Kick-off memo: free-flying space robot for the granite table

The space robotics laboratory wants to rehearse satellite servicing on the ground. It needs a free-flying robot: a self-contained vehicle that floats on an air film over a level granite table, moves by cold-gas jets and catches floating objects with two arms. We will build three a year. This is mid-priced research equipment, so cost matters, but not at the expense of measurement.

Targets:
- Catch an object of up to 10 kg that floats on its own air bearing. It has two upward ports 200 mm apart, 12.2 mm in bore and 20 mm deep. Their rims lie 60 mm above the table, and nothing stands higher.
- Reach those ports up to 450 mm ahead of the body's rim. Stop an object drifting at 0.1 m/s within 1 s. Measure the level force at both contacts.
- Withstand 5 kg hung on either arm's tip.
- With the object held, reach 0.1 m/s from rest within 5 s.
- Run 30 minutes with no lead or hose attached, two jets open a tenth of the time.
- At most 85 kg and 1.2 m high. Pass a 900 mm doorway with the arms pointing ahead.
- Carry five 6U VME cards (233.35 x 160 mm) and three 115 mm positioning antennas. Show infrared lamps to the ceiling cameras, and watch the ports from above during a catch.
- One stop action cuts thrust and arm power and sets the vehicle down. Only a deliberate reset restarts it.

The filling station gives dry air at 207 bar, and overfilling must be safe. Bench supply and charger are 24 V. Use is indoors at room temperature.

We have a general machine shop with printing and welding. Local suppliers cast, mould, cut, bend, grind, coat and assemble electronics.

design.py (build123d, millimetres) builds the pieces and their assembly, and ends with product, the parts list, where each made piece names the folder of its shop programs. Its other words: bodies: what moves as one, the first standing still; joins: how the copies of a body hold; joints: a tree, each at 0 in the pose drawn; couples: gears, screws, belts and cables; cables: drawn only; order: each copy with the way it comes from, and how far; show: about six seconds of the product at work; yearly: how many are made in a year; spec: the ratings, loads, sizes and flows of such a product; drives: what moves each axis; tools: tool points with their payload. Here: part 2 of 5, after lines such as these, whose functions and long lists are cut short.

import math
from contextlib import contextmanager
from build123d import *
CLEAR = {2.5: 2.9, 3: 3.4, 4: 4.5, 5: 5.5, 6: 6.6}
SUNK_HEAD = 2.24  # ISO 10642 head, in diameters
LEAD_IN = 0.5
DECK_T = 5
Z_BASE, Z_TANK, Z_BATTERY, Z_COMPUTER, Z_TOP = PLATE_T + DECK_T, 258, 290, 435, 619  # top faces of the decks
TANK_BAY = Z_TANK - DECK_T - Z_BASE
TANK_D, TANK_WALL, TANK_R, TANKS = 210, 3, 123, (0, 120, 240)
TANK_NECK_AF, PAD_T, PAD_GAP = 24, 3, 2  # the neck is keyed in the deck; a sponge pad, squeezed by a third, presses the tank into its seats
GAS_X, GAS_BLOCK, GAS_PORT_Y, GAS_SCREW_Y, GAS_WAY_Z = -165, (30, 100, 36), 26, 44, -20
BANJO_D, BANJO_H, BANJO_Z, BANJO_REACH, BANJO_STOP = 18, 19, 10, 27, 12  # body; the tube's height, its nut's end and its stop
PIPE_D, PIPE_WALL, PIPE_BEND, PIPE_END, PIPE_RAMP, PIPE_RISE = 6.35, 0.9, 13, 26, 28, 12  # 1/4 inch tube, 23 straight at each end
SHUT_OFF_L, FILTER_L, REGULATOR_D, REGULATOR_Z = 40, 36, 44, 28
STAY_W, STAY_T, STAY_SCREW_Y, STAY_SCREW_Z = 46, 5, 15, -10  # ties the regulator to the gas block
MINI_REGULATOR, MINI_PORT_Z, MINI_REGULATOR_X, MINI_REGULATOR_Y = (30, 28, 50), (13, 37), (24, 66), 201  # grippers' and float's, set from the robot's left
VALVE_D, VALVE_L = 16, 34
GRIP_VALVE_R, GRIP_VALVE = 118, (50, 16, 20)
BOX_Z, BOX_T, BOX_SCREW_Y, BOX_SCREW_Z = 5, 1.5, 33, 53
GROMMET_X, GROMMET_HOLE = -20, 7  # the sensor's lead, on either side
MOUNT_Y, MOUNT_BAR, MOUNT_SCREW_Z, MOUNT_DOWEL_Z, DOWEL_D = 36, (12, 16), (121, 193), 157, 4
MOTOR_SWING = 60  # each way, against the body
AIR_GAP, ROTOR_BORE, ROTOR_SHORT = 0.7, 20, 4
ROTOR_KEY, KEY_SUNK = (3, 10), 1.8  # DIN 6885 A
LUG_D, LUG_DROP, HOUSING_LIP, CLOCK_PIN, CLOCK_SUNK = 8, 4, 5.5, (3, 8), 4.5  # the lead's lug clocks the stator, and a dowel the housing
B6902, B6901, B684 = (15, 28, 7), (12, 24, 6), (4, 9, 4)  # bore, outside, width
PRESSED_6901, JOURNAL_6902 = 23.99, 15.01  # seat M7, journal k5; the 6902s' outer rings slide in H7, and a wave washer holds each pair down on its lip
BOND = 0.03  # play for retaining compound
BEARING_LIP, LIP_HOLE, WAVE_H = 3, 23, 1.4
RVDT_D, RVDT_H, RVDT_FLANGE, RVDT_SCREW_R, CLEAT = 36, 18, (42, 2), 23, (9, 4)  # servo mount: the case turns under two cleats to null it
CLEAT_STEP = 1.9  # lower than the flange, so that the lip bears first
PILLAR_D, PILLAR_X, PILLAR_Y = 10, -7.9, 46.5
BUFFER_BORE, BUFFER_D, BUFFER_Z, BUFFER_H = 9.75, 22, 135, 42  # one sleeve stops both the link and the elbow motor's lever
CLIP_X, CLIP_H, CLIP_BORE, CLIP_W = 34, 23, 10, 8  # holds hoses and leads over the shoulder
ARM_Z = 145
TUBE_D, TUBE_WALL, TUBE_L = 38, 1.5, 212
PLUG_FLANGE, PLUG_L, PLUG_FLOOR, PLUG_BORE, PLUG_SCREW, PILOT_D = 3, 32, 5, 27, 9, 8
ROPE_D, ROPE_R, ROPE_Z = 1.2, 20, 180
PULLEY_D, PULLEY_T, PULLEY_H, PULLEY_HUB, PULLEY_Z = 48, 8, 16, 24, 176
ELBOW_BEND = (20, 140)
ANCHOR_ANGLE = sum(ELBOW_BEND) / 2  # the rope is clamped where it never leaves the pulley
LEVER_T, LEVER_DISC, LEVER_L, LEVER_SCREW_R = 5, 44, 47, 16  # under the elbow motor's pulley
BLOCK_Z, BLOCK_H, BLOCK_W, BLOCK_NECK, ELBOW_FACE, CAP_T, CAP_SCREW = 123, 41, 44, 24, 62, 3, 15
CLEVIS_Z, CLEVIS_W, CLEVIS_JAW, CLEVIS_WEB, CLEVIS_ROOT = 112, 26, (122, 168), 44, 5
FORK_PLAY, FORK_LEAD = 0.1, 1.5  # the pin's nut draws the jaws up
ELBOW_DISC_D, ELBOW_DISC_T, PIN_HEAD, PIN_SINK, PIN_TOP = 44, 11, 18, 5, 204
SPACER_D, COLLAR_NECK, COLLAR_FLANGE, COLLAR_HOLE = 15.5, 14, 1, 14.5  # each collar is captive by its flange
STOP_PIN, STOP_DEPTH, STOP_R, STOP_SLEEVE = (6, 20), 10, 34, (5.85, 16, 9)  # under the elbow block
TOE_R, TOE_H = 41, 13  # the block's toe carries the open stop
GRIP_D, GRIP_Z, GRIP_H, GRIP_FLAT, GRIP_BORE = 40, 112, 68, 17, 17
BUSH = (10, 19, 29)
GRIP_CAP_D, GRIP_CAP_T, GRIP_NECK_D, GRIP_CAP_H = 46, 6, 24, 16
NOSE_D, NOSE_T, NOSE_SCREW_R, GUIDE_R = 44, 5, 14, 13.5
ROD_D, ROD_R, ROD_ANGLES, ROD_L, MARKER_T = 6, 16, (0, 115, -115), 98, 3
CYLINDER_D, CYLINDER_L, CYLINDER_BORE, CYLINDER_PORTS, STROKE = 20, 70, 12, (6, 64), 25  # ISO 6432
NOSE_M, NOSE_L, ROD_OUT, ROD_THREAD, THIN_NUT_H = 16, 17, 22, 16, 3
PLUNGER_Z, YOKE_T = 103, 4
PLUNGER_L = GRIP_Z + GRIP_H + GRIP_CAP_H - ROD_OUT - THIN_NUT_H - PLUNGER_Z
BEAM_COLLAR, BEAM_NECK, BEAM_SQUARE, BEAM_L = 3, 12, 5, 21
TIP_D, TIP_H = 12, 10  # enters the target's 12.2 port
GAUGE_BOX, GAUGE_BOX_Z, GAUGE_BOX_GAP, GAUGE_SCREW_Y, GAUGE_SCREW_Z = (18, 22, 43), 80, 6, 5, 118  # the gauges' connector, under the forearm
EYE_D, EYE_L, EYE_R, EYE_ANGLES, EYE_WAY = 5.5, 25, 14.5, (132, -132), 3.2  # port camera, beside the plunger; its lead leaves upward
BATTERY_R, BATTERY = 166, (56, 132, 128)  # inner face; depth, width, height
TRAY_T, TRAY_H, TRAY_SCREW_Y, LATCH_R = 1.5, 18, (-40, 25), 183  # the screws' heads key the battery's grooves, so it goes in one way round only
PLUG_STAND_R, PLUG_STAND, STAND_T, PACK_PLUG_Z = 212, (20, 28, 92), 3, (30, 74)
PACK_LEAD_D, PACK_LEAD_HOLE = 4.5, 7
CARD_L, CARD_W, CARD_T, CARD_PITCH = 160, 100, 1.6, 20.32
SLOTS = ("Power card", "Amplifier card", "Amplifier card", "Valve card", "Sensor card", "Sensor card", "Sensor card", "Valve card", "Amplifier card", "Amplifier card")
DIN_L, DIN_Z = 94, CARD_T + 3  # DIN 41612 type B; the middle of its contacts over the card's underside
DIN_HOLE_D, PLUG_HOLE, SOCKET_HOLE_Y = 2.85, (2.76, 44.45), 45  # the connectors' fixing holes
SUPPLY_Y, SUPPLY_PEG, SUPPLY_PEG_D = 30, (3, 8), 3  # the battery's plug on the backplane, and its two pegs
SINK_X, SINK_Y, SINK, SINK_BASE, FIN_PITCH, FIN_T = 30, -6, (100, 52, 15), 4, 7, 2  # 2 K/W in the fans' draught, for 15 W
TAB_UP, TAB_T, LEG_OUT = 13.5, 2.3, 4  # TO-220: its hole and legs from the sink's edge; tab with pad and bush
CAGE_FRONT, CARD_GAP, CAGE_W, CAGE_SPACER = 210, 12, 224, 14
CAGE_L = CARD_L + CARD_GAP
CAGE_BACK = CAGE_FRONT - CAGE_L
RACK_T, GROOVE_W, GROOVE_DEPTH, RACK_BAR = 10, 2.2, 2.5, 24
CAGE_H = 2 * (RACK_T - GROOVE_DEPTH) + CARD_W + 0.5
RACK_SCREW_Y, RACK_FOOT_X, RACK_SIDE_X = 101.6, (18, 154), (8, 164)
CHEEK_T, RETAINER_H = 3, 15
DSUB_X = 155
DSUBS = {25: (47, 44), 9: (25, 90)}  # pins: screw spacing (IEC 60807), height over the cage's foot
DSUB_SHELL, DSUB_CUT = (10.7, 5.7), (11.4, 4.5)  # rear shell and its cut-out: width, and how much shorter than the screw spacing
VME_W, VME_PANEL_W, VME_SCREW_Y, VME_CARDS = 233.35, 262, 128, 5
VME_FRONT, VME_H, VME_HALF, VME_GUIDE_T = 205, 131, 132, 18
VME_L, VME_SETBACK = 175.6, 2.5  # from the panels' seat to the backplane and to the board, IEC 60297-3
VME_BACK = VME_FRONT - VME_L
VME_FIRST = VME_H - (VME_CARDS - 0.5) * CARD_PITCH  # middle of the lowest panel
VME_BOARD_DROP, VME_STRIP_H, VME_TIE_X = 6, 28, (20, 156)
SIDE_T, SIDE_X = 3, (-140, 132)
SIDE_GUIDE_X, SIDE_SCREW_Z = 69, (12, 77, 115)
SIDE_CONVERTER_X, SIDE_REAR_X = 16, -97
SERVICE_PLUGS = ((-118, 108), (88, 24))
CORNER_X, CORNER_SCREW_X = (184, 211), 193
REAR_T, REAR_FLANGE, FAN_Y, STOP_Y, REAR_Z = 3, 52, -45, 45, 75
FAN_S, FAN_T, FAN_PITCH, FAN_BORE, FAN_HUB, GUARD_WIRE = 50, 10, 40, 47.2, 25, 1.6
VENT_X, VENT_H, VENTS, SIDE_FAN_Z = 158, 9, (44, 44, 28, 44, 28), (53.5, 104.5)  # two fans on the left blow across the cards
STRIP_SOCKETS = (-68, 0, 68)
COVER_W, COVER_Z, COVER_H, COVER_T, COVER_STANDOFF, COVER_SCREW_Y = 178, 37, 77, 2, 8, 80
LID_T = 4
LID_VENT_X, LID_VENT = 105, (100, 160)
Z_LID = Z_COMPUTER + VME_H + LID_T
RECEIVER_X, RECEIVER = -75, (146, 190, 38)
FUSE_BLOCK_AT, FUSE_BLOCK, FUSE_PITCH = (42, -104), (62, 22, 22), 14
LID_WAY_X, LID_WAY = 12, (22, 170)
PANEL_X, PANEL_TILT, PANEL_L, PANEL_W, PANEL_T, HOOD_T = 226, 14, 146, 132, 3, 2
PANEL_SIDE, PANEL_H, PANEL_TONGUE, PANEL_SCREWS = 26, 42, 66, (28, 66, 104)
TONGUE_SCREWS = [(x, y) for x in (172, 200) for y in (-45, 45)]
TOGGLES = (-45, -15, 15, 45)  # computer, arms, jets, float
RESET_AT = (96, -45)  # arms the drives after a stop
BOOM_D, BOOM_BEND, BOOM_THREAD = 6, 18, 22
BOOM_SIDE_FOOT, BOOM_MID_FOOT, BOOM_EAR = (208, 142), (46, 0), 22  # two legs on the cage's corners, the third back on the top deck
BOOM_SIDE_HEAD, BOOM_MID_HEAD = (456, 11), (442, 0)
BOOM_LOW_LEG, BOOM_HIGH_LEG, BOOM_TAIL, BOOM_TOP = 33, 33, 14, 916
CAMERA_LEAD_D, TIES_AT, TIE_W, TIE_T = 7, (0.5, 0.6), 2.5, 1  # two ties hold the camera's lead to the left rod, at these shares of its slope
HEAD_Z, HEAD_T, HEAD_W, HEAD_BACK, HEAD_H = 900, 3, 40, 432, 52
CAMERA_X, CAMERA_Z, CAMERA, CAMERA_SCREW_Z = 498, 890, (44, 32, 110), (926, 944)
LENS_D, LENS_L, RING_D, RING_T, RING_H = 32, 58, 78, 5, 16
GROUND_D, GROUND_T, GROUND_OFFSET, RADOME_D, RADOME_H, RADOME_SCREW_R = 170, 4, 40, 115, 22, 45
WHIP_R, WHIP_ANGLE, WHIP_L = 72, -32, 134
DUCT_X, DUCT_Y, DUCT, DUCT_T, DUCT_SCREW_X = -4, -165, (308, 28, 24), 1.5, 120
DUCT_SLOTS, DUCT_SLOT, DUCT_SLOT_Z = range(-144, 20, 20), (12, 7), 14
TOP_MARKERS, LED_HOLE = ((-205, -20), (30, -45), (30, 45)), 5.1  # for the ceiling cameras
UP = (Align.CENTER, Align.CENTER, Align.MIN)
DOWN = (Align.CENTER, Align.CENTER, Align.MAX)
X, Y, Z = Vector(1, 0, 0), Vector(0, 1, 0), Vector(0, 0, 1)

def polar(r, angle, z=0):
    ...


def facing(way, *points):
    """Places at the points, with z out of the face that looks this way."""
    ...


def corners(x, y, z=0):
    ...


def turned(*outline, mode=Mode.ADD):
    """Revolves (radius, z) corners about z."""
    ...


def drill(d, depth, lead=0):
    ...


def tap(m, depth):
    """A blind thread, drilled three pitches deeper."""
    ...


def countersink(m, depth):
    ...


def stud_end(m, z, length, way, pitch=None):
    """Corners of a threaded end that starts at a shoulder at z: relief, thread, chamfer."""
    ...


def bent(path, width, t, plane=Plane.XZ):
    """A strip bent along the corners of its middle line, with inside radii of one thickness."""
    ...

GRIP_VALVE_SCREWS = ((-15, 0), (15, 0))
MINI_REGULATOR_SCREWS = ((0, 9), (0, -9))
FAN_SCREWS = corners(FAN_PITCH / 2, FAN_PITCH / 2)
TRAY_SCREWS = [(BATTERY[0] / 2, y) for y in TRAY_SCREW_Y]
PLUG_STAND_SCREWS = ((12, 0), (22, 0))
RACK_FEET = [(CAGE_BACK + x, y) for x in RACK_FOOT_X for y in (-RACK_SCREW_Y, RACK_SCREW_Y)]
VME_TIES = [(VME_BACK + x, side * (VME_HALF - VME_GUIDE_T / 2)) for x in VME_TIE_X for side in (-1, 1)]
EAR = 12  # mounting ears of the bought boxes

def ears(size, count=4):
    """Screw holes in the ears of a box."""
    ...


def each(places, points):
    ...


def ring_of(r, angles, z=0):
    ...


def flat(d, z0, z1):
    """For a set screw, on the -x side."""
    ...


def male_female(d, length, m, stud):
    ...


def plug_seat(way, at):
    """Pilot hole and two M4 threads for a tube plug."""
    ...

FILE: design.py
def make_pulley():
    r, hub, bore, groove = PULLEY_D / 2, PULLEY_HUB / 2, B6901[0] / 2, ROPE_Z - PULLEY_Z
    root, half = ROPE_R - ROPE_D / 2, ROPE_D / 2 + 0.15
    with BuildPart() as pulley:
        turned((bore, 0), (r, 0), (r, groove - half), (root, groove - half), (root, groove + half), (r, groove + half), (r, PULLEY_T), (hub, PULLEY_T),
               (hub, PULLEY_H - LEAD_IN), (hub - LEAD_IN, PULLEY_H), (bore + 0.3, PULLEY_H), (bore, PULLEY_H - 0.3))
        with Locations(*ring_of(ROPE_R, (ANCHOR_ANGLE, -ANCHOR_ANGLE), PULLEY_T)):
            drill(3, PULLEY_T)  # M3: two set screws pinch the rope; one hole for the left arm, one for the right
        with Locations(*ring_of(LEVER_SCREW_R, (0, 180), PULLEY_T)):
            drill(3, PULLEY_T)  # M3, for the stop lever
        with Locations(*facing(-X, (-hub, 0, (PULLEY_T + PULLEY_H) / 2))):
            drill(4, hub)  # M4
    return pulley.part


LEVER_W = round(2 * (PILLAR_Y * math.cos(math.radians(MOTOR_SWING)) + PILLAR_X * math.sin(math.radians(MOTOR_SWING))) - BUFFER_D, 1)
LEVER_SCREWS = ring_of(LEVER_SCREW_R, (-ANCHOR_ANGLE, 180 - ANCHOR_ANGLE))


def make_stop_lever():
    """It points to the frame's back in the middle of the elbow motor's travel and meets a buffer at each end; turned over for the right arm."""
    with BuildPart() as lever:
        with BuildSketch() as outline:
            Circle(LEVER_DISC / 2)
            Rectangle(LEVER_L, LEVER_W, align=(Align.MIN, Align.CENTER))
            fillet(outline.vertices().filter_by(lambda v: 0 < v.X < LEVER_L - 1), 6)
            fillet(outline.vertices().group_by(Axis.X)[-1], 2)
            with Locations(*LEVER_SCREWS, (ROPE_R, 0)):  # and a way for the key to the rope's clamp
                Circle(CLEAR[3] / 2, mode=Mode.SUBTRACT)
        extrude(amount=LEVER_T / 2, both=True)
    return lever.part


CAP_SCREWS = corners(CAP_SCREW, CAP_SCREW)
STOP_REACH = (CLEVIS_W + STOP_SLEEVE[1]) / 2 + 0.05  # from the fork's middle plane
OPEN_STOP = math.degrees(math.asin(STOP_REACH / STOP_R)) - ELBOW_BEND[0]
SHUT_STOP = Vector(-STOP_REACH / math.sin(math.radians(ELBOW_BEND[1])), 0)


def make_elbow_block():
    with BuildPart() as block:
        with BuildSketch() as outline:
            RectangleRounded(BLOCK_W, BLOCK_W, 4)
            Rectangle(ELBOW_FACE, BLOCK_NECK, align=(Align.MAX, Align.CENTER))
            fillet([v for v in outline.vertices() if abs(v.X + BLOCK_W / 2) < 0.01 and abs(abs(v.Y) - BLOCK_NECK / 2) < 0.01], 5.5)
        extrude(amount=BLOCK_H)
        with BuildSketch() as toe:
            Rectangle(2 * TOE_R, BLOCK_W, align=(Align.MIN, Align.CENTER))
            Circle(TOE_R, mode=Mode.INTERSECT)
            fillet(toe.vertices().filter_by(lambda v: v.X > 1 and abs(v.Y) > 1), 4)
        extrude(amount=TOE_H)
        with Locations((0, 0, BLOCK_H)):
            drill(PRESSED_6901, BLOCK_H - BEARING_LIP, LEAD_IN)
            drill(B6901[1] - 4, BLOCK_H - BEARING_LIP + COLLAR_FLANGE + 0.3)
            drill(COLLAR_HOLE, BLOCK_H)
        with Locations(*[(x, y, BLOCK_H) for x, y, _ in CAP_SCREWS]):
            tap(3, 7)
        with Locations(*facing(-Z, SHUT_STOP, *ring_of(STOP_R, (OPEN_STOP, -OPEN_STOP)))):
            drill(STOP_PIN[0], STOP_DEPTH, 0.3)  # of the front two, one for the left arm, one for the right
        plug_seat(-X, Vector(-ELBOW_FACE, 0, ARM_Z - BLOCK_Z))
    return block.part


def make_bearing_cap():
    with BuildPart() as cap:
        with BuildSketch():
            RectangleRounded(BLOCK_W, BLOCK_W, 4)
        extrude(amount=CAP_T)
        with Locations(*facing(-Z, (0, 0, 0))):
            drill(COLLAR_HOLE, CAP_T, CAP_T - 0.5)  # the cone clears the inner ring and keeps the collar
        with Locations(*[(x, y, CAP_T) for x, y, _ in CAP_SCREWS]):
            countersink(3, CAP_T)
    return cap.part


def sleeve(d, bore, length):
    turned((bore / 2, 0), (d / 2, 0), (d / 2, length - 0.3), (d / 2 - 0.3, length), (bore / 2 + 0.3, length), (bore / 2, length - 0.3))


ELBOW_SPAN = BLOCK_H - BEARING_LIP - 2 * B6901[2]  # both spacers are faced together
COLLAR_H = BLOCK_Z + BEARING_LIP - CLEVIS_JAW[0] - FORK_PLAY / 2


def make_outer_spacer():
    with BuildPart() as piece:
        sleeve(B6901[1] - 0.2, B6901[1] - 4, ELBOW_SPAN)
    return piece.part


def make_inner_spacer():
    """Its belly keeps it within 0.3 of the axis until the pin is in."""
    bore, end, belly, long = B6901[0] / 2 + 0.1, SPACER_D / 2, B6901[1] / 2 - 2.3, ELBOW_SPAN
    with BuildPart() as piece:
        turned((bore, 0), (end, 0), (end, 1), (belly, 3), (belly, long - 3), (end, long - 1), (end, long), (bore + 0.3, long), (bore, long - 0.3))
    return piece.part


def make_elbow_collar():
    bore, flange, neck = B6901[0] / 2 + 0.1, SPACER_D / 2, COLLAR_NECK / 2
    with BuildPart() as piece:
        turned((bore, 0), (flange, 0), (flange, COLLAR_FLANGE), (neck, COLLAR_FLANGE), (neck, COLLAR_H), (bore + 0.2, COLLAR_H), (bore, COLLAR_H - 0.2))
    return piece.part


def make_clevis():
    h = PULLEY_Z - CLEVIS_Z
    with BuildPart() as clevis:
        with BuildSketch():
            Circle(CLEVIS_W / 2)
            Rectangle(ELBOW_FACE, CLEVIS_W, align=(Align.MIN, Align.CENTER))
        extrude(amount=h)
        with BuildSketch(Plane.XZ):
            with Locations((CLEVIS_WEB - 40, sum(CLEVIS_JAW) / 2 - CLEVIS_Z)):
                RectangleRounded(80, CLEVIS_JAW[1] - CLEVIS_JAW[0], CLEVIS_ROOT)
            with Locations(*[(-CLEVIS_W / 2, z - CLEVIS_Z) for z in CLEVIS_JAW]):
                RegularPolygon(FORK_LEAD, 4)  # lead-in for the collars
        extrude(amount=CLEVIS_W, both=True, mode=Mode.SUBTRACT)
        with Locations(*facing(Z, (0, 0, h)), *facing(-Z, (0, 0, 0))):
            drill(B6901[0], h, LEAD_IN)
        with Locations(*facing(-X, (-CLEVIS_W / 2, 0, (CLEVIS_JAW[1] + PULLEY_Z) / 2 - CLEVIS_Z))):
            drill(4, CLEVIS_W / 2)  # M4
        plug_seat(X, Vector(ELBOW_FACE, 0, ARM_Z - CLEVIS_Z))
    return clevis.part


def make_elbow_disc():
    r, bore = ELBOW_DISC_D / 2, B6901[0] / 2 + 0.1
    with BuildPart() as piece:
        turned((PIN_HEAD / 2 + 0.5, 0), (r - 2, 0), (r, 2), (r, ELBOW_DISC_T), (bore, ELBOW_DISC_T), (bore, PIN_SINK), (PIN_HEAD / 2 + 0.5, PIN_SINK))
    return piece.part


def make_elbow_pin():
    """z as in the robot."""
    r, under, shank = B6901[0] / 2 - 0.005, CLEVIS_Z - ELBOW_DISC_T + PIN_SINK, PULLEY_Z + PULLEY_H - 1
    with BuildPart() as pin:
        turned((0, under - 4), (PIN_HEAD / 2, under - 4), (PIN_HEAD / 2, under), (r, under), (r, shank - LEAD_IN), (r - LEAD_IN, shank), *stud_end(10, shank, PIN_TOP - shank, 1), (0, PIN_TOP))
        flat(B6901[0], CLEVIS_JAW[1] + 1, shank)
    return pin.part


# ================================================================ gripper
NOSE_SCREWS = ((0, NOSE_SCREW_R), (0, -NOSE_SCREW_R))
EYES = ring_of(EYE_R, EYE_ANGLES)  # one for the left arm, one for the right
GRIP_FLAT_H = ARM_Z - GRIP_Z + TUBE_D / 2 + 1


def make_gripper_body():
    with BuildPart() as body:
        Cylinder(GRIP_D / 2, GRIP_H, align=UP)
        with Locations((-GRIP_FLAT, 0)):
            Box(GRIP_D, GRIP_D, GRIP_FLAT_H, align=(Align.MAX, Align.CENTER, Align.MIN), mode=Mode.SUBTRACT)
        with Locations(*facing(-X, *[(-GRIP_FLAT, j * GAUGE_SCREW_Y, GAUGE_SCREW_Z - GRIP_Z) for j in (1, -1)])):
            tap(3, 5)
        with Locations(*facing(-Z, (0, 0, 0))):
            drill(BUSH[1], BUSH[2], LEAD_IN)
            drill(GRIP_BORE, GRIP_H)
        with Locations(*facing(-Z, (GUIDE_R, 0, 0))):
            drill(DOWEL_D + 0.2, 35)
        with Locations(*facing(-Z, *EYES)):
            drill(EYE_D + BOND, EYE_L - NOSE_T, 0.3)
            drill(EYE_WAY, GRIP_H)
        with Locations(*facing(-Z, *NOSE_SCREWS), *facing(Z, *ring_of(ROD_R, ROD_ANGLES, GRIP_H))):
            tap(3, 7)
        at = Vector(-GRIP_FLAT, 0, ARM_Z - GRIP_Z)
        with Locations(*facing(-X, at)):
            drill(PILOT_D, 2.5, 0.3)
        with Locations(*facing(-X, at + Z * PLUG_SCREW, at - Z * PLUG_SCREW)):
            drill(4, GRIP_FLAT)  # M4
    return body.part


def make_gripper_cap():
    """It has no pilot: it finds its place on the plunger before the rods are tightened."""
    r, neck, bore = GRIP_CAP_D / 2, GRIP_NECK_D / 2, NOSE_M / 2
    with BuildPart() as cap:
        turned((bore, 0), (r, 0), (r, GRIP_CAP_T - LEAD_IN), (r - LEAD_IN, GRIP_CAP_T), (neck, GRIP_CAP_T),
               (neck, GRIP_CAP_H - LEAD_IN), (neck - LEAD_IN, GRIP_CAP_H), (bore, GRIP_CAP_H))  # M16 x 1.5
        with Locations(*ring_of(EYE_R, EYE_ANGLES, GRIP_CAP_T)):
            drill(EYE_WAY, GRIP_CAP_T)  # for the port camera's lead
        with Locations(*ring_of(ROD_R, ROD_ANGLES, GRIP_CAP_T)):
            drill(CLEAR[3], GRIP_CAP_T)
    return cap.part


def make_gripper_nose():
    with BuildPart() as nose:
        Cylinder(NOSE_D / 2, NOSE_T, align=DOWN)
        drill(BUSH[0] + 2.5, NOSE_T)
        with Locations(*EYES):
            drill(EYE_D + 0.5, NOSE_T)
        with Locations((GUIDE_R, 0)):
            drill(CLEAR[4], NOSE_T)
        with Locations(*facing(-Z, *[(x, y, -NOSE_T) for x, y in NOSE_SCREWS])):
            countersink(3, NOSE_T)
    return nose.part


def make_gripper_rod():
    with BuildPart() as piece:
        male_female(ROD_D, ROD_L, 3, GRIP_CAP_T + 6)
    return piece.part


def make_marker_plate():
    with BuildPart() as plate:
        with BuildSketch():
            Circle(GRIP_CAP_D / 2)
            Circle(LED_HOLE / 2, mode=Mode.SUBTRACT)
            with Locations(*ring_of(ROD_R, ROD_ANGLES)):
                Circle(CLEAR[3] / 2, mode=Mode.SUBTRACT)
        extrude(amount=MARKER_T)
    return plate.part


def make_plunger():
    with BuildPart() as piece:
        Cylinder(BUSH[0] / 2 - 0.005, PLUNGER_L, align=UP)
        chamfer(piece.edges().filter_by(GeomType.CIRCLE), LEAD_IN)
        with Locations((0, 0, PLUNGER_L)):
            tap(6, 15)
        with Locations(Rot(180, 0, 0)):
            tap(4, 9)
    return piece.part


def make_yoke():
    """Its pin keeps the gauges from turning."""
    with BuildPart() as yoke:
        with BuildSketch():
            with Locations((GUIDE_R / 2, 0)):
                SlotCenterToCenter(GUIDE_R, 14)
        extrude(amount=-YOKE_T)
        drill(CLEAR[4], YOKE_T)
        with Locations((GUIDE_R, 0)):
            drill(DOWEL_D, YOKE_T)
    return yoke.part


def make_force_beam():
    neck, journal, seat = -BEAM_COLLAR - BEAM_NECK, B684[2] - BEAM_L, (B684[0] - BOND) / 2
    with BuildPart() as beam:
        turned((0, YOKE_T + 7), *stud_end(4, 0, YOKE_T + 7, 1)[::-1], (5, 0), (5, -BEAM_COLLAR), (3.5, -BEAM_COLLAR), (3.5, neck), (2.7, neck), (2.7, journal),
               (seat, journal), (seat, 0.3 - BEAM_L), (seat - 0.3, -BEAM_L), (0, -BEAM_L))
        with Locations((0, 0, -BEAM_COLLAR - 1)):
            with PolarLocations(BEAM_SQUARE, 4):
                Box(BEAM_SQUARE, 10, BEAM_NECK - 2, align=DOWN, mode=Mode.SUBTRACT)  # lands for the gauges
    return beam.part


def make_tip():
    r = TIP_D / 2
    with BuildPart() as tip:
        turned((0, -TIP_H), (r - 3, -TIP_H), (r, 3 - TIP_H), (r, 0), (0, 0))
        drill(B684[1] + BOND, B684[2], 0.3)
        drill(B684[1] - 1.4, B684[2] + 1.5)
    return tip.part


# ================================================================ battery bay
def make_battery_tray():
    """The battery slides in from +x against the rear wall."""
    deep, wide, t = BATTERY[0], BATTERY[1] + 0.6, TRAY_T
    with BuildPart() as piece:
        y = wide / 2 + t / 2
        bent([(-y, TRAY_H), (-y, t / 2), (y, t / 2), (y, TRAY_H)], deep - 8, t, Plane.YZ.offset(deep / 2 + 4))
        bent([(deep, t / 2), (-t / 2, t / 2), (-t / 2, TRAY_H)], 90, t)
        with Locations(*[(x, y, t) for x, y in TRAY_SCREWS]):
            drill(CLEAR[3], t)
    return piece.part


PACK_PLUG_SCREWS = ((0, -9), (0, 9))


def make_plug_stand():
    (wide, foot, tall), t = PLUG_STAND, STAND_T
    with BuildPart() as stand:
        bent([(foot, t / 2), (-t / 2, t / 2), (-t / 2, tall)], wide, t)
        with Locations(*[(x, y, t) for x, y in PLUG_STAND_SCREWS]):
            drill(CLEAR[3], t)
        with Locations(*each(facing(X, *[(0, 0, z) for z in PACK_PLUG_Z]), PACK_PLUG_SCREWS)):
            drill(3, t)  # M3
        with Locations(*facing(X, *[(0, 0, z) for z in PACK_PLUG_Z])):
            drill(PACK_LEAD_HOLE, t)
    return stand.part


SLOT_Y = [(k - (len(SLOTS) - 1) / 2) * CARD_PITCH for k in range(len(SLOTS))]
SOCKET_X = [y + CARD_T / 2 - DIN_Z for y in SLOT_Y]
HEADER_X = [x + CARD_PITCH / 2 for x in SOCKET_X[:-1]]
RACK_END_Y = (-RACK_SCREW_Y, 0, RACK_SCREW_Y)


def make_card_rack():
    """Floor or roof of the analogue cage, grooved for the cards."""
    with BuildPart() as rack:
        Box(CAGE_L, CAGE_W, RACK_T, align=(Align.MIN, Align.CENTER, Align.MIN))
        with BuildSketch():
            with Locations((CAGE_L / 2, 0)):
                RectangleRounded(CAGE_L - 2 * RACK_BAR, CAGE_W - 16, 8)
        extrude(amount=RACK_T, mode=Mode.SUBTRACT)
        with Locations(*[(CAGE_L / 2, y, RACK_T) for y in SLOT_Y]):
            Box(CAGE_L, GROOVE_W, GROOVE_DEPTH, align=DOWN, mode=Mode.SUBTRACT)
        with Locations(*[(x - CAGE_BACK, y, RACK_T) for x, y in RACK_FEET]):
            countersink(4, RACK_T)
        for way, x in ((-X, 0), (X, CAGE_L)):
            with Locations(*facing(way, *[(x, y, RACK_T / 2) for y in RACK_END_Y])):
                tap(3, 7)
        for j in (1, -1):
            with Locations(*facing(Y * j, *[(x, j * CAGE_W / 2, RACK_T / 2) for x in RACK_SIDE_X])):
                tap(3, 6)
    return rack.part


def make_cage_spacer():
    with BuildPart() as piece:
        sleeve(10, CLEAR[4], CAGE_SPACER)
    return piece.part


CHEEK_SCREWS = [(x, z) for x in RACK_SIDE_X for z in (RACK_T / 2, CAGE_H - RACK_T / 2)]


def make_cage_cheek():
    with BuildPart() as cheek:
        with BuildSketch():
            with Locations((CAGE_L / 2, CAGE_H / 2)):
                RectangleRounded(CAGE_L, CAGE_H, 2)
            with Locations((70, CAGE_H / 2)):
                RectangleRounded(110, CAGE_H - 40, 12, mode=Mode.SUBTRACT)
            with Locations(*CHEEK_SCREWS):
                Circle(CLEAR[3] / 2, mode=Mode.SUBTRACT)
            for span, z in DSUBS.values():
                with Locations((DSUB_X, z)):
                    RectangleRounded(DSUB_CUT[0], span - DSUB_CUT[1], 2, mode=Mode.SUBTRACT)
                with Locations((DSUB_X, z - span / 2), (DSUB_X, z + span / 2)):
                    Circle(3 / 2, mode=Mode.SUBTRACT)  # M3
        extrude(amount=CHEEK_T)
    return cheek.part


def make_card_retainer():
    with BuildPart() as strip:
        with BuildSketch():
            with Locations((0, RACK_T / 2 - RETAINER_H / 2)):
                RectangleRounded(CAGE_W, RETAINER_H, 2)
            with Locations(*[(y, 0) for y in RACK_END_Y]):
                Circle(CLEAR[3] / 2, mode=Mode.SUBTRACT)
        extrude(amount=COVER_T)
    return strip.part


def eurocard():
    """Bare board: x from the plug's edge to the front."""
    Box(CARD_L, CARD_W, CARD_T, align=(Align.MIN, Align.CENTER, Align.MIN))
    with Locations(*[(PLUG_HOLE[0], j * PLUG_HOLE[1], CARD_T) for j in (1, -1)]):
        drill(DIN_HOLE_D, CARD_T)


def make_power_card():
    with BuildPart() as card:
        eurocard()
    return card.part


FINS = range(SINK_X + FIN_T // 2, SINK_X + SINK[0], FIN_PITCH)
TAB_X = (FINS[4], FINS[-5], FINS[7])  # two transistors, and the thermal switch between them
TABS = [(x, SINK_Y + TAB_UP) for x in TAB_X]
SINK_SCREWS = [(x + FIN_PITCH / 2, SINK_Y + SINK[1] / 2) for x in (FINS[0], FINS[-2])]


def make_amplifier_card():
    with BuildPart() as card:
        eurocard()
        with Locations(*[(x, y, CARD_T) for x, y in SINK_SCREWS]):
            drill(3.2, CARD_T)
    return card.part


def make_heat_sink():
    """x and y as on its card. The fins stand upright in the cage; three are left out for the tabs."""
    with BuildPart() as sink:
        with Locations((SINK_X, SINK_Y)):
            Box(*SINK[:2], SINK_BASE, align=Align.MIN)
        with Locations(*[(x, SINK_Y) for x in FINS if x not in TAB_X]):
            Box(FIN_T, *SINK[1:], align=(Align.CENTER, Align.MIN, Align.MIN))
        with Locations(*[(x, y, SINK_BASE) for x, y in SINK_SCREWS + TABS]):
            drill(3, SINK_BASE)  # M3
    return sink.part


def make_valve_card():
    with BuildPart() as card:
        eurocard()
    return card.part


def make_sensor_card():
    with BuildPart() as card:
        eurocard()
    return card.part


BACKPLANE_SCREWS = [(y, j * (CAGE_H - RACK_T) / 2) for y in RACK_END_Y for j in (1, -1)]


def make_backplane():
    with BuildPart() as board:
        Box(CAGE_W, CAGE_H, CARD_T, align=UP)
        with Locations(*[(x, y, CARD_T) for x, y in BACKPLANE_SCREWS]):
            drill(3.2, CARD_T)
        with Locations(*[(x, j * SOCKET_HOLE_Y, CARD_T) for x in SOCKET_X for j in (1, -1)]):
            drill(DIN_HOLE_D, CARD_T)
        with Locations(*[(HEADER_X[0] + SUPPLY_PEG[0], SUPPLY_Y + j * SUPPLY_PEG[1], CARD_T) for j in (1, -1)]):
            drill(SUPPLY_PEG_D, CARD_T)
    return board.part


# ================================================================ computer bay
VME_PANEL_Z = [VME_FIRST + k * CARD_PITCH for k in range(VME_CARDS)]


def vme_guide(side):
    """Drawn lying on its outer face: x from its middle along the cards, y up."""
    along = lambda x: side * (x - VME_BACK - VME_L / 2)
    Box(VME_L, VME_H, VME_GUIDE_T, align=(Align.CENTER, Align.MIN, Align.MIN))
    with Locations(*[(0, z - VME_BOARD_DROP, VME_GUIDE_T) for z in VME_PANEL_Z]):
        Box(VME_L, GROOVE_W, 3, align=DOWN, mode=Mode.SUBTRACT)
    with BuildSketch() as vents:
        for z, long in zip(VME_PANEL_Z, VENTS):
            with Locations((along(VENT_X), z + 2)):
                SlotOverall(long, VENT_H)
    extrude(vents.sketch, amount=VME_GUIDE_T, mode=Mode.SUBTRACT)
    for x, heights in ((VME_FRONT, (VME_STRIP_H / 2, *VME_PANEL_Z)), (VME_BACK, (VME_PANEL_Z[0], VME_PANEL_Z[-1]))):
        with Locations(*facing((X * along(x)).normalized(), *[(along(x), z, VME_HALF - VME_SCREW_Y) for z in heights])):
            tap(2.5, 7.5)
    with Locations(*facing(-Z, *[(along(x), z, 0) for x, z in GUIDE_SIDE_SCREWS])):
        tap(3, 8)
    with Locations(*facing(-Z, *[(along(SERVICE_PLUGS[1][0]), SERVICE_PLUGS[1][1] + z, 0) for _, z in PACK_PLUG_SCREWS])):
        drill(CLEAR[4], 2)  # room for the tips of a plug's screws
    for way, z in ((-Y, 0), (Y, VME_H)):
        with Locations(*facing(way, *[(along(VME_BACK + x), z, VME_GUIDE_T / 2) for x in VME_TIE_X])):
            tap(4, 13)
    return along


def make_right_vme_guide():
    with BuildPart() as guide:
        vme_guide(-1)
    return guide.part


def make_left_vme_guide():
    with BuildPart() as guide:
        along = vme_guide(1)
        with Locations(*facing(-Z, *[(along(VENT_X + x), z + y, 0) for z in SIDE_FAN_Z for x, y, _ in FAN_SCREWS])):
            tap(4, 10)
    return guide.part


CORNER_SCREWS = [(CORNER_SCREW_X, z) for z in (25, 105)]
SIDE_SCREWS = [(SIDE_GUIDE_X, z) for z in SIDE_SCREW_Z]
GUIDE_SIDE_SCREWS = SIDE_SCREWS + CORNER_SCREWS
CONVERTER_SCREWS = [(SIDE_CONVERTER_X, z) for z in SIDE_SCREW_Z[:2]]
REAR_SCREWS = [(SIDE_REAR_X, z) for z in SIDE_SCREW_Z[::2]]


def make_side_panel():
    """x as in the robot, y up."""
    with BuildPart() as panel:
        with BuildSketch():
            with Locations((sum(SIDE_X) / 2, VME_H / 2)):
                RectangleRounded(SIDE_X[1] - SIDE_X[0], VME_H, 2)
            with Locations(*SIDE_SCREWS, *CONVERTER_SCREWS, *REAR_SCREWS):
                Circle(CLEAR[3] / 2, mode=Mode.SUBTRACT)
            with Locations(*each([Pos(*p) for p in SERVICE_PLUGS], PACK_PLUG_SCREWS)):
                Circle(3 / 2, mode=Mode.SUBTRACT)  # M3
        extrude(amount=SIDE_T)
    return panel.part


def make_corner_strip():
    with BuildPart() as strip:
        with BuildSketch():
            with Locations((sum(CORNER_X) / 2, VME_H / 2)):
                RectangleRounded(CORNER_X[1] - CORNER_X[0], VME_H, 2)
            with Locations(*CORNER_SCREWS):
                Circle(CLEAR[3] / 2, mode=Mode.SUBTRACT)
        extrude(amount=SIDE_T)
    return strip.part


def make_rear_cover():
    """Origin on its outer face, at the deck."""
    y, t = VME_HALF - REAR_T / 2, REAR_T
    with BuildPart() as cover:
        bent([(REAR_FLANGE, -y), (t / 2, -y), (t / 2, y), (REAR_FLANGE, y)], VME_H - 2, t, Plane.XY.offset(VME_H / 2))
        with Locations(*facing(Y, *[(x - SIDE_X[0], VME_HALF, z) for x, z in REAR_SCREWS])):
            drill(3, 2 * VME_HALF)  # M3
        with Locations(*facing(Y, *[(SERVICE_PLUGS[0][0] - SIDE_X[0], VME_HALF, SERVICE_PLUGS[0][1] + z) for _, z in PACK_PLUG_SCREWS])):
            drill(CLEAR[4], 2 * VME_HALF)  # room for the tips of a plug's screws
        with Locations(*facing(-X, (0, STOP_Y, REAR_Z))):
            drill(16.2, t)
        with Locations(*facing(-X, (0, 0, 25))):
            drill(24, t)
        with BuildSketch(Plane.YZ):
            with Locations((FAN_Y, REAR_Z)):
                for k in range(-2, 3):
                    with Locations((0, 9 * k)):
                        SlotOverall(round(2 * math.sqrt((FAN_BORE / 2) ** 2 - (9 * k) ** 2)) - 2, 6)
                with Locations(*FAN_SCREWS):
                    Circle(CLEAR[4] / 2)
        extrude(amount=t, mode=Mode.SUBTRACT)
    return cover.part


def make_socket_strip():
    with BuildPart() as strip:
        with BuildSketch():
            RectangleRounded(VME_PANEL_W, VME_STRIP_H - 1, 2)
            with Locations(*[(y, 0) for y in STRIP_SOCKETS]):
                Circle(12.2 / 2, mode=Mode.SUBTRACT)
            with Locations((VME_SCREW_Y, 0), (-VME_SCREW_Y, 0)):
                Circle(CLEAR[2.5] / 2, mode=Mode.SUBTRACT)
        extrude(amount=COVER_T)
    return strip.part


COVER_SCREWS = [(j * COVER_SCREW_Y, VME_PANEL_Z[k]) for j in (1, -1) for k in (1, 3)]


def make_front_cover():
    with BuildPart() as cover:
        with BuildSketch():
            with Locations((0, COVER_Z + COVER_H / 2)):
                RectangleRounded(COVER_W, COVER_H, 3)
            with Locations(*COVER_SCREWS):
                Circle(CLEAR[3] / 2, mode=Mode.SUBTRACT)
        extrude(amount=COVER_T)
    return cover.part


FUSE_SCREWS = [(i * (FUSE_BLOCK[0] + EAR) / 2, 0) for i in (1, -1)]
BOOM_SIDE_FEET = [(BOOM_SIDE_FOOT[0], j * BOOM_SIDE_FOOT[1]) for j in (-1, 1)]


def make_cage_lid():
    with BuildPart() as lid:
        with BuildSketch():
            with Locations(((SIDE_X[0] + CORNER_X[1]) / 2, 0)):
                RectangleRounded(CORNER_X[1] - SIDE_X[0], 2 * (VME_HALF + SIDE_T), 3)
            for x, y in BOOM_SIDE_FEET:
                SlotCenterPoint((x - BOOM_EAR / 2, y - math.copysign(BOOM_EAR / 2, y)), (x, y), BOOM_EAR)
            with Locations((LID_VENT_X, 0)):
                RectangleRounded(*LID_VENT, 10, mode=Mode.SUBTRACT)
            with Locations((LID_WAY_X, 0)):
                RectangleRounded(*LID_WAY, 8, mode=Mode.SUBTRACT)
            with Locations(*VME_TIES):
                Circle(CLEAR[4] / 2, mode=Mode.SUBTRACT)
            with Locations(*BOOM_SIDE_FEET):
                Circle(CLEAR[6] / 2, mode=Mode.SUBTRACT)
            with Locations(*TONGUE_SCREWS, *each([Pos(RECEIVER_X, 0)], ears(RECEIVER)), *each([Pos(*FUSE_BLOCK_AT)], FUSE_SCREWS)):
                Circle(4 / 2, mode=Mode.SUBTRACT)  # M4
        extrude(amount=-LID_T)
    return lid.part


# ================================================================ switch panel, boom and antennas
PANEL_SLOPE = Pos(PANEL_X, 0, Z_LID) * Rot(0, -PANEL_TILT, 0)  # the tray's underside


def make_panel_tray():
    """Origin where its underside would meet the tongue's; x up the slope."""
    t, y = PANEL_T, PANEL_W / 2 - PANEL_T / 2
    back, knee = polar(PANEL_TONGUE, 180 - PANEL_TILT), Vector(t / 2 * math.tan(math.radians(PANEL_TILT / 2)), t / 2)
    with BuildPart() as piece:
        bent([tuple(knee + back)[:2], tuple(knee)[:2], (PANEL_L - t / 2, t / 2), (PANEL_L - t / 2, PANEL_H - 2.5)], PANEL_W - 4 * t - 0.6, t)
        bent([(-y, PANEL_SIDE), (-y, t / 2), (y, t / 2), (y, PANEL_SIDE)], PANEL_L - 5 * t, t, Plane.YZ.offset(PANEL_L / 2))
        with Locations(*facing(Y, *[(x, PANEL_W / 2, PANEL_SIDE - 5) for x in PANEL_SCREWS])):
            drill(3, PANEL_W)  # M3
        with Locations(*[PANEL_SLOPE.inverse() * Pos(x, y, Z_LID + t) for x, y in TONGUE_SCREWS]):
            drill(CLEAR[4], t)
    return piece.part


TOGGLE_X = PANEL_L - 18


def make_panel_hood():
    t, y = HOOD_T, PANEL_W / 2 + HOOD_T / 2
    with BuildPart() as hood:
        bent([(-y, PANEL_SIDE - 9), (-y, PANEL_H - t / 2), (y, PANEL_H - t / 2), (y, PANEL_SIDE - 9)], PANEL_L - 6, t, Plane.YZ.offset(PANEL_L / 2 + 3))
        with Locations(*facing(Y, *[(x, PANEL_W / 2 + t, PANEL_SIDE - 5) for x in PANEL_SCREWS])):
            drill(CLEAR[3], PANEL_W + 2 * t)
        with Locations(*[(TOGGLE_X, y, PANEL_H) for y in TOGGLES], (*RESET_AT, PANEL_H)):
            drill(6.2, t)
    return hood.part


def boom_size(foot, head, z):
    """Level run and height of a boom rod that goes through a plate whose top is at z."""
    return math.dist(foot, head), BOOM_TOP - z + BOOM_TAIL


SIDE_ROD, MID_ROD = boom_size(BOOM_SIDE_FOOT, BOOM_SIDE_HEAD, Z_LID), boom_size(BOOM_MID_FOOT, BOOM_MID_HEAD, Z_TOP)


def boom_corners(run, tall):
    return (0, 0), (0, BOOM_LOW_LEG), (run, tall - BOOM_HIGH_LEG), (run, tall)


def boom_rod(run, tall):
    """Both ends stand upright and are threaded M6."""
    with BuildLine(Plane.XZ) as path:
        FilletPolyline(*boom_corners(run, tall), radius=BOOM_BEND)
    with BuildSketch() as section:
        Circle(BOOM_D / 2)
    sweep(section.sketch, path.line)


def make_side_boom_rod():
    with BuildPart() as piece:
        boom_rod(*SIDE_ROD)
    return piece.part


def make_middle_boom_rod():
    with BuildPart() as piece:
        boom_rod(*MID_ROD)
    return piece.part


CAMERA_BACK = CAMERA_X - CAMERA[0] / 2
BOOM_HEADS = (BOOM_MID_HEAD, BOOM_SIDE_HEAD, (BOOM_SIDE_HEAD[0], -BOOM_SIDE_HEAD[1]))

def make_camera_bracket():
    """Origin under the face that the camera is screwed to."""
    t = HEAD_T
    with BuildPart() as bracket:
        bent([(HEAD_BACK - CAMERA_BACK, t / 2), (-t / 2, t / 2), (-t / 2, HEAD_H)], HEAD_W, t)
        with Locations(*[(x - CAMERA_BACK, y, t) for x, y in BOOM_HEADS]):
            drill(CLEAR[6], t)
        with Locations(*facing(X, *[(0, 0, z - HEAD_Z) for z in CAMERA_SCREW_Z])):
            drill(CLEAR[3], t)
    return bracket.part


RING_SCREWS = [facing(polar(1, a), polar(LENS_D / 2 + 5, a, RING_H - 4))[0] for a in (0, 120, 240)]


def make_filter_ring():
    r, hub, bore = RING_D / 2, LENS_D / 2 + 5, LENS_D / 2 + 0.1
    with BuildPart() as ring:
        turned((bore - 3, 0), (r, 0), (r, RING_T - 1), (r - 1, RING_T), (hub, RING_T), (hub, RING_H), (bore + LEAD_IN, RING_H), (bore, RING_H - LEAD_IN), (bore, RING_T), (bore - 3, RING_T))
        with Locations(*RING_SCREWS):
            drill(3, 6)  # M3
    return ring.part


RADOME_SCREWS = ring_of(RADOME_SCREW_R, (0, 120, 240))


def make_ground_plate():
    with BuildPart() as plate:
        Cylinder(GROUND_D / 2, GROUND_T, align=DOWN)
        with Locations((-GROUND_OFFSET, 0)):
            countersink(4, GROUND_T)
        with Locations(*RADOME_SCREWS):
            drill(CLEAR[4], GROUND_T)
        with Locations(polar(WHIP_R, WHIP_ANGLE)):
            drill(4, GROUND_T)  # M4
    return plate.part


def make_cable_duct():
    long, wide, tall = DUCT
    y, t = wide / 2 - DUCT_T / 2, DUCT_T
    with BuildPart() as duct:
        bent([(-y, tall), (-y, t / 2), (y, t / 2), (y, tall)], long, t, Plane.YZ)
        with Locations((DUCT_SCREW_X, 0, t), (-DUCT_SCREW_X, 0, t)):
            drill(CLEAR[4], t)
        with BuildSketch(Plane.XZ):
            with Locations(*[(x, DUCT_SLOT_Z) for x in DUCT_SLOTS]):
                SlotOverall(*DUCT_SLOT, rotation=90)
        extrude(amount=wide, both=True, mode=Mode.SUBTRACT)
    return duct.part


# ================================================================ standard fasteners
KEY = {2.5: 2, 3: 2.5, 4: 3, 5: 4, 6: 5}
CAP_HEAD = {2.5: 4.5, 3: 5.5, 4: 7, 5: 8.5, 6: 10}


def hexagon(af, z0, z1, mode=Mode.ADD):
    with BuildSketch(Plane.XY.offset(z0)) as outline:
        RegularPolygon(af / 2, 6, major_radius=False)
    extrude(outline.sketch, amount=z1 - z0, mode=mode)


def rod(d, z0, z1, mode=Mode.ADD):
    with Locations((0, 0, min(z0, z1))):
        Cylinder(d / 2, abs(z1 - z0), align=UP, mode=mode)


def hollow(d, z0, z1):
    rod(d, z0, z1, Mode.SUBTRACT)


def make_screw(kind, m, length):
    """ISO 4762 cap, ISO 7380 button, ISO 10642 countersunk, ISO 4026 set screw, or a length of studding."""
    r = m / 2
    head, top, key = {
        "cap": ([(r, 0), (CAP_HEAD[m] / 2, 0), (CAP_HEAD[m] / 2, 0.9 * m), (CAP_HEAD[m] / 2 - 0.1 * m, m)], m, KEY[m]),
        "button": ([(r, 0), (0.95 * m, 0), (0.95 * m, 0.08 * m), (0.75 * m, 0.35 * m), (0.42 * m, 0.55 * m)], 0.55 * m, 0.62 * m),
        "sunk": ([(r, r - SUNK_HEAD * r), (SUNK_HEAD * r, 0)], 0, 0.62 * m),
        "set": ([(r, 0)], 0, r),
        "stud": ([(r, 0)], 0, 0),
    }[kind]
    with BuildPart() as screw:
        turned((0, -length), (0.8 * r, -length), (r, 0.1 * m - length), *head, (0, top))
        if key:
            hexagon(key, top - 0.4 * m, top, Mode.SUBTRACT)
    return screw.part


def make_nut(m, af, h):
    with BuildPart() as nut:
        hexagon(af, 0, h)
        hollow(m, 0, h)
    return nut.part


def make_ring(bore, d, h):
    """Washers, bushes, sleeves and bearing rings."""
    with BuildPart() as ring:
        rod(d, 0, h)
        hollow(bore, 0, h)
    return ring.part


def make_inner_ring(size):
    bore, d, h = size
    r, land, race = bore / 2, bore / 2 + 0.16 * (d - bore), bore / 2 + 0.13 * (d - bore)
    with BuildPart() as ring:
        turned((r, 0), (land, 0), (land, h / 3), (race, h / 3), (race, 2 * h / 3), (land, 2 * h / 3), (land, h), (r, h))
        chamfer(ring.edges().filter_by(GeomType.CIRCLE).sort_by(SortBy.RADIUS)[:2], 0.2)
    return ring.part


def make_outer_ring(size):
    """With the shields, and the row of balls that runs in the inner ring's race."""
    bore, d, h = size
    r, shield, balls, low = d / 2, bore / 2 + 0.18 * (d - bore), bore / 2 + 0.13 * (d - bore) + 0.02, h / 3 + 0.02
    with BuildPart() as ring:
        turned((r, 0), (shield, 0), (shield, low), (balls, low), (balls, h - low), (shield, h - low), (shield, h), (r, h))
        chamfer(ring.edges().filter_by(GeomType.CIRCLE).sort_by(SortBy.RADIUS)[-2:], 0.3)
    return ring.part


def make_dowel(d, length):
    with BuildPart() as pin:
        rod(d, 0, length)
        chamfer(pin.edges().filter_by(GeomType.CIRCLE), 0.4)
    return pin.part


def make_key():
    with BuildPart() as key:
        with BuildSketch():
            SlotOverall(*ROTOR_KEY[::-1])
        extrude(amount=ROTOR_KEY[0])
        chamfer(key.faces().sort_by(Axis.Z)[0].edges() + key.faces().sort_by(Axis.Z)[-1].edges(), 0.2)
    return key.part


def make_cleat():
    """Its lip, toward -x, bears on the sensor's flange, and the screw rocks it onto its heel; the plate's face lies at z = 0."""
    with BuildPart() as cleat:
        rod(CLEAT[0], RVDT_FLANGE[1] - CLEAT_STEP, CLEAT[1])
        hollow(3.2, 0, CLEAT[1])
        with Locations((RVDT_FLANGE[0] / 2 - RVDT_SCREW_R + 0.1, 0)):
            Box(CLEAT[0], CLEAT[0], RVDT_FLANGE[1], align=(Align.MAX, Align.CENTER, Align.MIN), mode=Mode.SUBTRACT)
    return cleat.part


def make_hose_clip():
    with BuildPart() as clip:
        rod(4, -6, 0)
        hexagon(7, 0, CLIP_H - CLIP_BORE / 2)
        with Locations(*facing(X, (0, 0, CLIP_H))):
            Cylinder(CLIP_BORE / 2 + 1.5, CLIP_W)
            Cylinder(CLIP_BORE / 2, 2 * CLIP_W, mode=Mode.SUBTRACT)
    return clip.part


TIED_APART = (BOOM_D + CAMERA_LEAD_D) / 2


def make_cable_tie():
    """Drawn tight round a boom rod on its axis and the camera's lead at +x."""
    with BuildPart() as tie:
        with BuildSketch():
            with Locations((TIED_APART / 2, 0)):
                SlotCenterToCenter(TIED_APART, CAMERA_LEAD_D + 2 * TIE_T)
            Circle(BOOM_D / 2, mode=Mode.SUBTRACT)
            with Locations((TIED_APART / 2, 0)):
                Rectangle(TIED_APART, BOOM_D, mode=Mode.SUBTRACT)
            with Locations((TIED_APART, 0)):
                Circle(CAMERA_LEAD_D / 2, mode=Mode.SUBTRACT)
        extrude(amount=TIE_W / 2, both=True)
        with Locations((TIED_APART / 2, CAMERA_LEAD_D / 2)):
            Box(4.5, 4, 4.5, align=(Align.CENTER, Align.MIN, Align.CENTER))
    return tie.part


def make_wave_washer():
    wave = (WAVE_H - 0.3) / 2
    with BuildPart() as washer:
        rims = [Edge.make_spline([polar(d / 2, a, wave + wave * math.cos(math.radians(3 * a))) for a in range(0, 360, 10)], periodic=True) for d in (23, 27.6)]
        extrude(Face.make_surface_from_curves(*rims), amount=0.3, dir=Z)
    return washer.part


def make_thumb_screw():
    with BuildPart() as screw:
        turned((0, -20), (2, -20), (2.5, -19.5), (2.5, 0), (5, 0), (5, 7.5), (10, 7.5), (10, 11), (9.5, 11.5), (0, 11.5))
    return screw.part


def make_grommet():
    """The sheet's outer face lies at z = 0."""
    r, lip, bore = GROMMET_HOLE / 2, GROMMET_HOLE / 2 + 1, 2
    with BuildPart() as grommet:
        turned((bore, 1.5), (lip - 0.5, 1.5), (lip, 0), (r, 0), (r, -BOX_T), (lip, -BOX_T), (r - 0.5, -BOX_T - 1.5), (bore, -BOX_T - 1.5))
    return grommet.part


def make_lead_grommet():
    """Pushed into a plug stand from behind, whose back lies at z = 0."""
    r, bore = PACK_LEAD_HOLE / 2 + 0.15, PACK_LEAD_D / 2 + 0.05
    with BuildPart() as grommet:
        turned((bore, 1.5), (r + 0.8, 1.5), (r + 1.3, 0), (r, 0), (r, 0.5 - STAND_T), (r - 0.5, -STAND_T), (bore, -STAND_T))
    return grommet.part


def make_standoff():
    with BuildPart() as standoff:
        hexagon(5.5, 0, COVER_STANDOFF)
        rod(3, -6, 0)
        hollow(3, COVER_STANDOFF - 6, COVER_STANDOFF)
    return standoff.part


# ================================================================ bought gas parts; a stud points to -z from its seat
TANK_TOP = TANK_BAY / 2 + DECK_T


def make_tank():
    with BuildPart() as tank:
        Sphere(TANK_D / 2)
        hexagon(TANK_NECK_AF, TANK_D / 2 - 8, TANK_TOP)
        Sphere(TANK_D / 2 - TANK_WALL, mode=Mode.SUBTRACT)
        hollow(10, TANK_TOP - 10, TANK_TOP)
        hollow(5, 0, TANK_TOP)
    return tank.part


def make_pipe_fitting():
    """A banjo body between its two sealing rings; the tube leaves along x."""
    with BuildPart() as fitting:
        rod(BANJO_D, 0, BANJO_H)
        with Locations(*facing(X, (BANJO_REACH, 0, BANJO_Z))):
            Cylinder(6, BANJO_REACH, align=DOWN)
        with BuildSketch(Plane.YZ.offset(BANJO_REACH)):
            with Locations((0, BANJO_Z)):
                RegularPolygon(7, 6, major_radius=False)
        extrude(amount=-12)
        with Locations(*facing(X, (BANJO_REACH, 0, BANJO_Z))):
            drill(PIPE_D, BANJO_REACH - BANJO_STOP)
            drill(4.5, BANJO_REACH)
        hollow(10.1, 0, BANJO_H)
        hollow(14, BANJO_Z - 4, BANJO_Z + 4)
    return fitting.part


def make_banjo_bolt():
    """Origin on the port's face."""
    with BuildPart() as bolt:
        rod(10, -7, BANJO_H)
        hexagon(17, BANJO_H, BANJO_H + 5)
        hollow(5, -7, BANJO_Z + 3)
        with PolarLocations(5, 4):
            with Locations(*facing(X, (0, 0, BANJO_Z))):
                drill(4, 5)
    return bolt.part


def make_fill_valve():
    with BuildPart() as valve:
        rod(10, -7, 0)
        hexagon(17, 0, 14)
        turned((0, 14), (4, 14), (4, 22), (3, 23), (3, 25), (4, 26), (4, 32), (0, 32))
    return valve.part


def make_burst_disc():
    with BuildPart() as plug:
        rod(10, -7, 0)
        hexagon(14, 0, 12)
        hollow(4, 4, 12)
    return plug.part


def make_gauge():
    with BuildPart() as gauge:
        rod(10, -7, 0)
        hexagon(14, 0, 8)
        rod(36, 8, 32)
        hollow(32, 30, 32)
        with Locations((0, 4, 30)):
            Box(1.5, 18, 1, align=UP)
    return gauge.part


def in_line(m, stud, length, way):
    """A stud, a tapped port at the far end, and the way between them."""
    rod(m, -stud, 0)
    hollow(m, length - stud - 2, length)
    hollow(way, -stud, length)


def make_shut_off_valve():
    with BuildPart() as valve:
        Box(22, 22, SHUT_OFF_L, align=UP)
        with Locations(*facing(-X, (-11, 0, SHUT_OFF_L / 2 + 4))):
            Cylinder(5, 22, align=UP)
            with Locations((0, 0, 22)):
                Cylinder(13, 12, align=UP)
        in_line(10, 7, SHUT_OFF_L, 4.5)
    return valve.part


def make_filter():
    with BuildPart() as piece:
        hexagon(19, 0, FILTER_L)
        in_line(10, 7, FILTER_L, 4.5)
    return piece.part


REGULATOR_BASE = GAS_BLOCK[0] / 2  # from its inlet; flush with the gas block's face
REGULATOR_PORTS = facing(X, (REGULATOR_BASE, 0, REGULATOR_Z)) + facing(Y, (0, REGULATOR_D / 2 + 4, REGULATOR_Z))
REGULATOR_SCREWS = facing(X, *[(REGULATOR_BASE, j * STAY_SCREW_Y, REGULATOR_Z) for j in (1, -1)])


def make_regulator():
    with BuildPart() as regulator:
        rod(10, -7, 0)
        hexagon(17, 0, 10)
        with Locations(*facing(-X, (REGULATOR_BASE, 0, REGULATOR_Z))):
            Cylinder(REGULATOR_D / 2, 38, align=UP)
            Cylinder(13, 53, align=UP)
            with Locations((0, 0, 53)):
                Cylinder(18, 16, align=UP)
        with Locations(REGULATOR_PORTS[1]):
            Cylinder(7, 10, align=DOWN)
        with Locations(*REGULATOR_PORTS):
            drill(6, 7)
            drill(4, 26)
        with Locations(*REGULATOR_SCREWS):
            drill(5, 9)
        hollow(4.5, -7, REGULATOR_Z)
    return regulator.part


def make_relief_valve():
    with BuildPart() as valve:
        rod(6, -5, 0)
        hexagon(12, 0, 6)
        rod(10, 6, 18)
    return valve.part


MINI_PORTS = facing(-X, *[(-MINI_REGULATOR[0] / 2, 0, z) for z in MINI_PORT_Z])  # in, out


def make_mini_regulator():
    """It hangs by its face at z = 0; gauge and knob look along x."""
    gauge, knob = facing(X, *[(MINI_REGULATOR[0] / 2, 0, z) for z in MINI_PORT_Z])
    with BuildPart() as regulator:
        Box(*MINI_REGULATOR, align=UP)
        fillet(regulator.edges().filter_by(Axis.X), 2)
        with Locations(gauge):
            Cylinder(11.5, 10, align=UP)
        with Locations(gauge * Pos(0, 0, 10)):
            drill(20, 1.5)
        with Locations(knob):
            Cylinder(9, 22, align=UP)
        with Locations(*MINI_PORTS):
            drill(6, 7)
            drill(3, MINI_REGULATOR[0] / 2 + 1.5)
        hollow(3, *MINI_PORT_Z)
        with Locations(*facing(-Z, *MINI_REGULATOR_SCREWS)):
            drill(4, 7)
    return regulator.part


def make_solenoid_valve():
    with BuildPart() as valve:
        hexagon(12, 0, 5)
        rod(VALVE_D, 5, VALVE_L)
        with Locations(*facing(X, (0, 0, VALVE_L / 2))):
            Box(8, 8, 12, align=UP)  # its lead's keyed socket
        in_line(6, 5, VALVE_L, 3)
    return valve.part


PUSH_IN = {4: (10, 16.7), 6: (12, 19)}  # hose: across flats, height
ELBOW_H, ELBOW_REACH = 13, 19


def make_push_in(m, hose):
    af, h = PUSH_IN[hose]
    with BuildPart() as fitting:
        rod(m, -4, 0)
        hexagon(af, 0, 4)
        rod(af - 0.2, 4, h - 2.2)
        rod(af - 1.5, h - 2.2, h)
        hollow(hose, 2, h)
        hollow(hose / 2 + 0.5, -4, h)
    return fitting.part


def make_cylinder_fitting():
    with BuildPart() as fitting:
        add(make_push_in(5, 4))
        with Locations(*facing(X, (4, 0, 8))):
            Cylinder(2.5, 8, align=UP)  # the throttle's needle
    return fitting.part


def make_push_in_elbow(m, hose):
    with BuildPart() as fitting:
        rod(m, -4, 0)
        hexagon(m + 3, 0, 4)
        rod(hose + 4, 4, ELBOW_H)
        with Locations(*facing(X, (ELBOW_REACH, 0, ELBOW_H))):
            Cylinder(hose / 2 + 3.2, ELBOW_REACH + hose / 2 + 3, align=DOWN)
            drill(hose, 15)
            drill(hose / 2 + 0.5, ELBOW_REACH + 1)
        hollow(hose / 2 + 0.3, -4, ELBOW_H)
    return fitting.part


BRANCH_L, BRANCH_PITCH = 24, 10


def make_branch(outlets):
    with BuildPart() as fitting:
        rod(6, -4, 0)
        hexagon(10, 0, 4)
        with BuildSketch(Plane.XY.offset(4)):
            SlotOverall(BRANCH_PITCH * outlets, BRANCH_PITCH - 0.5)
        extrude(amount=BRANCH_L - 4)
        with Locations((0, 0, 8)):
            Box(BRANCH_PITCH * (outlets - 1) + 3, 3, 3, mode=Mode.SUBTRACT)
        with Locations((0, 0, BRANCH_L)):
            with GridLocations(BRANCH_PITCH, 0, outlets, 1):
                drill(4, 13)
                drill(2.5, 16)
        hollow(2.8, -4, 8)
    return fitting.part


def make_gripper_valve():
    long, wide, h = GRIP_VALVE
    with BuildPart() as valve:
        Box(long, wide, h, align=UP)
        with Locations(*[(x, y, h) for x, y in GRIP_VALVE_SCREWS]):
            drill(3.2, h)
        with Locations(*facing(X, (long / 2, 4, 13), (long / 2, -4, 13)), *facing(-X, (-long / 2, 4, 13), (-long / 2, -4, 13))):
            drill(4, 7)
    return valve.part


def make_cylinder_body():
    """Nose down; the ports face -x."""
    cap, eye = 2 * CYLINDER_PORTS[0], 8
    with BuildPart() as body:
        rod(CYLINDER_BORE + 1.3, 0, CYLINDER_L)
        for z in CYLINDER_PORTS:
            rod(CYLINDER_D, z - cap / 2, z + cap / 2)
        rod(NOSE_M, -NOSE_L, 0)
        with BuildSketch(Plane.YZ):
            with Locations((0, CYLINDER_L + eye)):
                Circle(eye)
                Rectangle(2 * eye, eye, align=(Align.CENTER, Align.MAX))
                Circle(3, mode=Mode.SUBTRACT)
        extrude(amount=6, both=True)
        with Locations(*facing(-X, *[(-CYLINDER_D / 2, 0, z) for z in CYLINDER_PORTS])):
            drill(5, 5)
        hollow(CYLINDER_BORE, cap, CYLINDER_L - cap)
        hollow(6.2, -NOSE_L, cap)
    return body.part


def make_cylinder_rod():
    cap = 2 * CYLINDER_PORTS[0]
    with BuildPart() as piece:
        rod(6, -ROD_OUT - ROD_THREAD, cap + STROKE)
        rod(CYLINDER_BORE - 0.2, cap + STROKE, CYLINDER_L - cap)
        with Locations((5, 0, -ROD_OUT), (-5, 0, -ROD_OUT)):
            Box(5, 6, 4.5, align=UP, mode=Mode.SUBTRACT)  # spanner flats
    return piece.part


# ================================================================ bought drives and sensors
def make_stator(motor):
    """A toroidally wound, potted ring."""
    with BuildPart() as stator:
        rod(motor["d"], 0, motor["length"])
        hollow(motor["bore"], 0, motor["length"])
        chamfer(stator.edges().filter_by(GeomType.CIRCLE).sort_by(SortBy.RADIUS)[:2], 2.5)
        with Locations(*facing(X, (motor["housing"] / 2, 0, motor["length"] - LUG_DROP))):
            Cylinder(LUG_D / 2 - 0.05, 8, align=DOWN)
    return stator.part


def make_rotor(motor):
    r, h = motor["bore"] / 2 - AIR_GAP, motor["length"] - ROTOR_SHORT
    with BuildPart() as rotor:
        rod(2 * r, 0, h)
        hollow(ROTOR_BORE, 0, h)
        with PolarLocations(r, 2):
            Box(8, 6, h, align=UP, mode=Mode.SUBTRACT)  # between its two poles
        Box(ROTOR_BORE / 2 - KEY_SUNK + ROTOR_KEY[0] + 0.2, ROTOR_KEY[0] + 0.04, h, align=(Align.MIN, Align.CENTER, Align.MIN), mode=Mode.SUBTRACT)
    return rotor.part


def make_rvdt_case():
    with BuildPart() as case:
        rod(RVDT_FLANGE[0], 0, RVDT_FLANGE[1])
        rod(RVDT_D, 0, RVDT_H)
        rod(LIP_HOLE - 0.1, -1.5, 0)
        hollow(16.6, -1.5, RVDT_H)
    return case.part
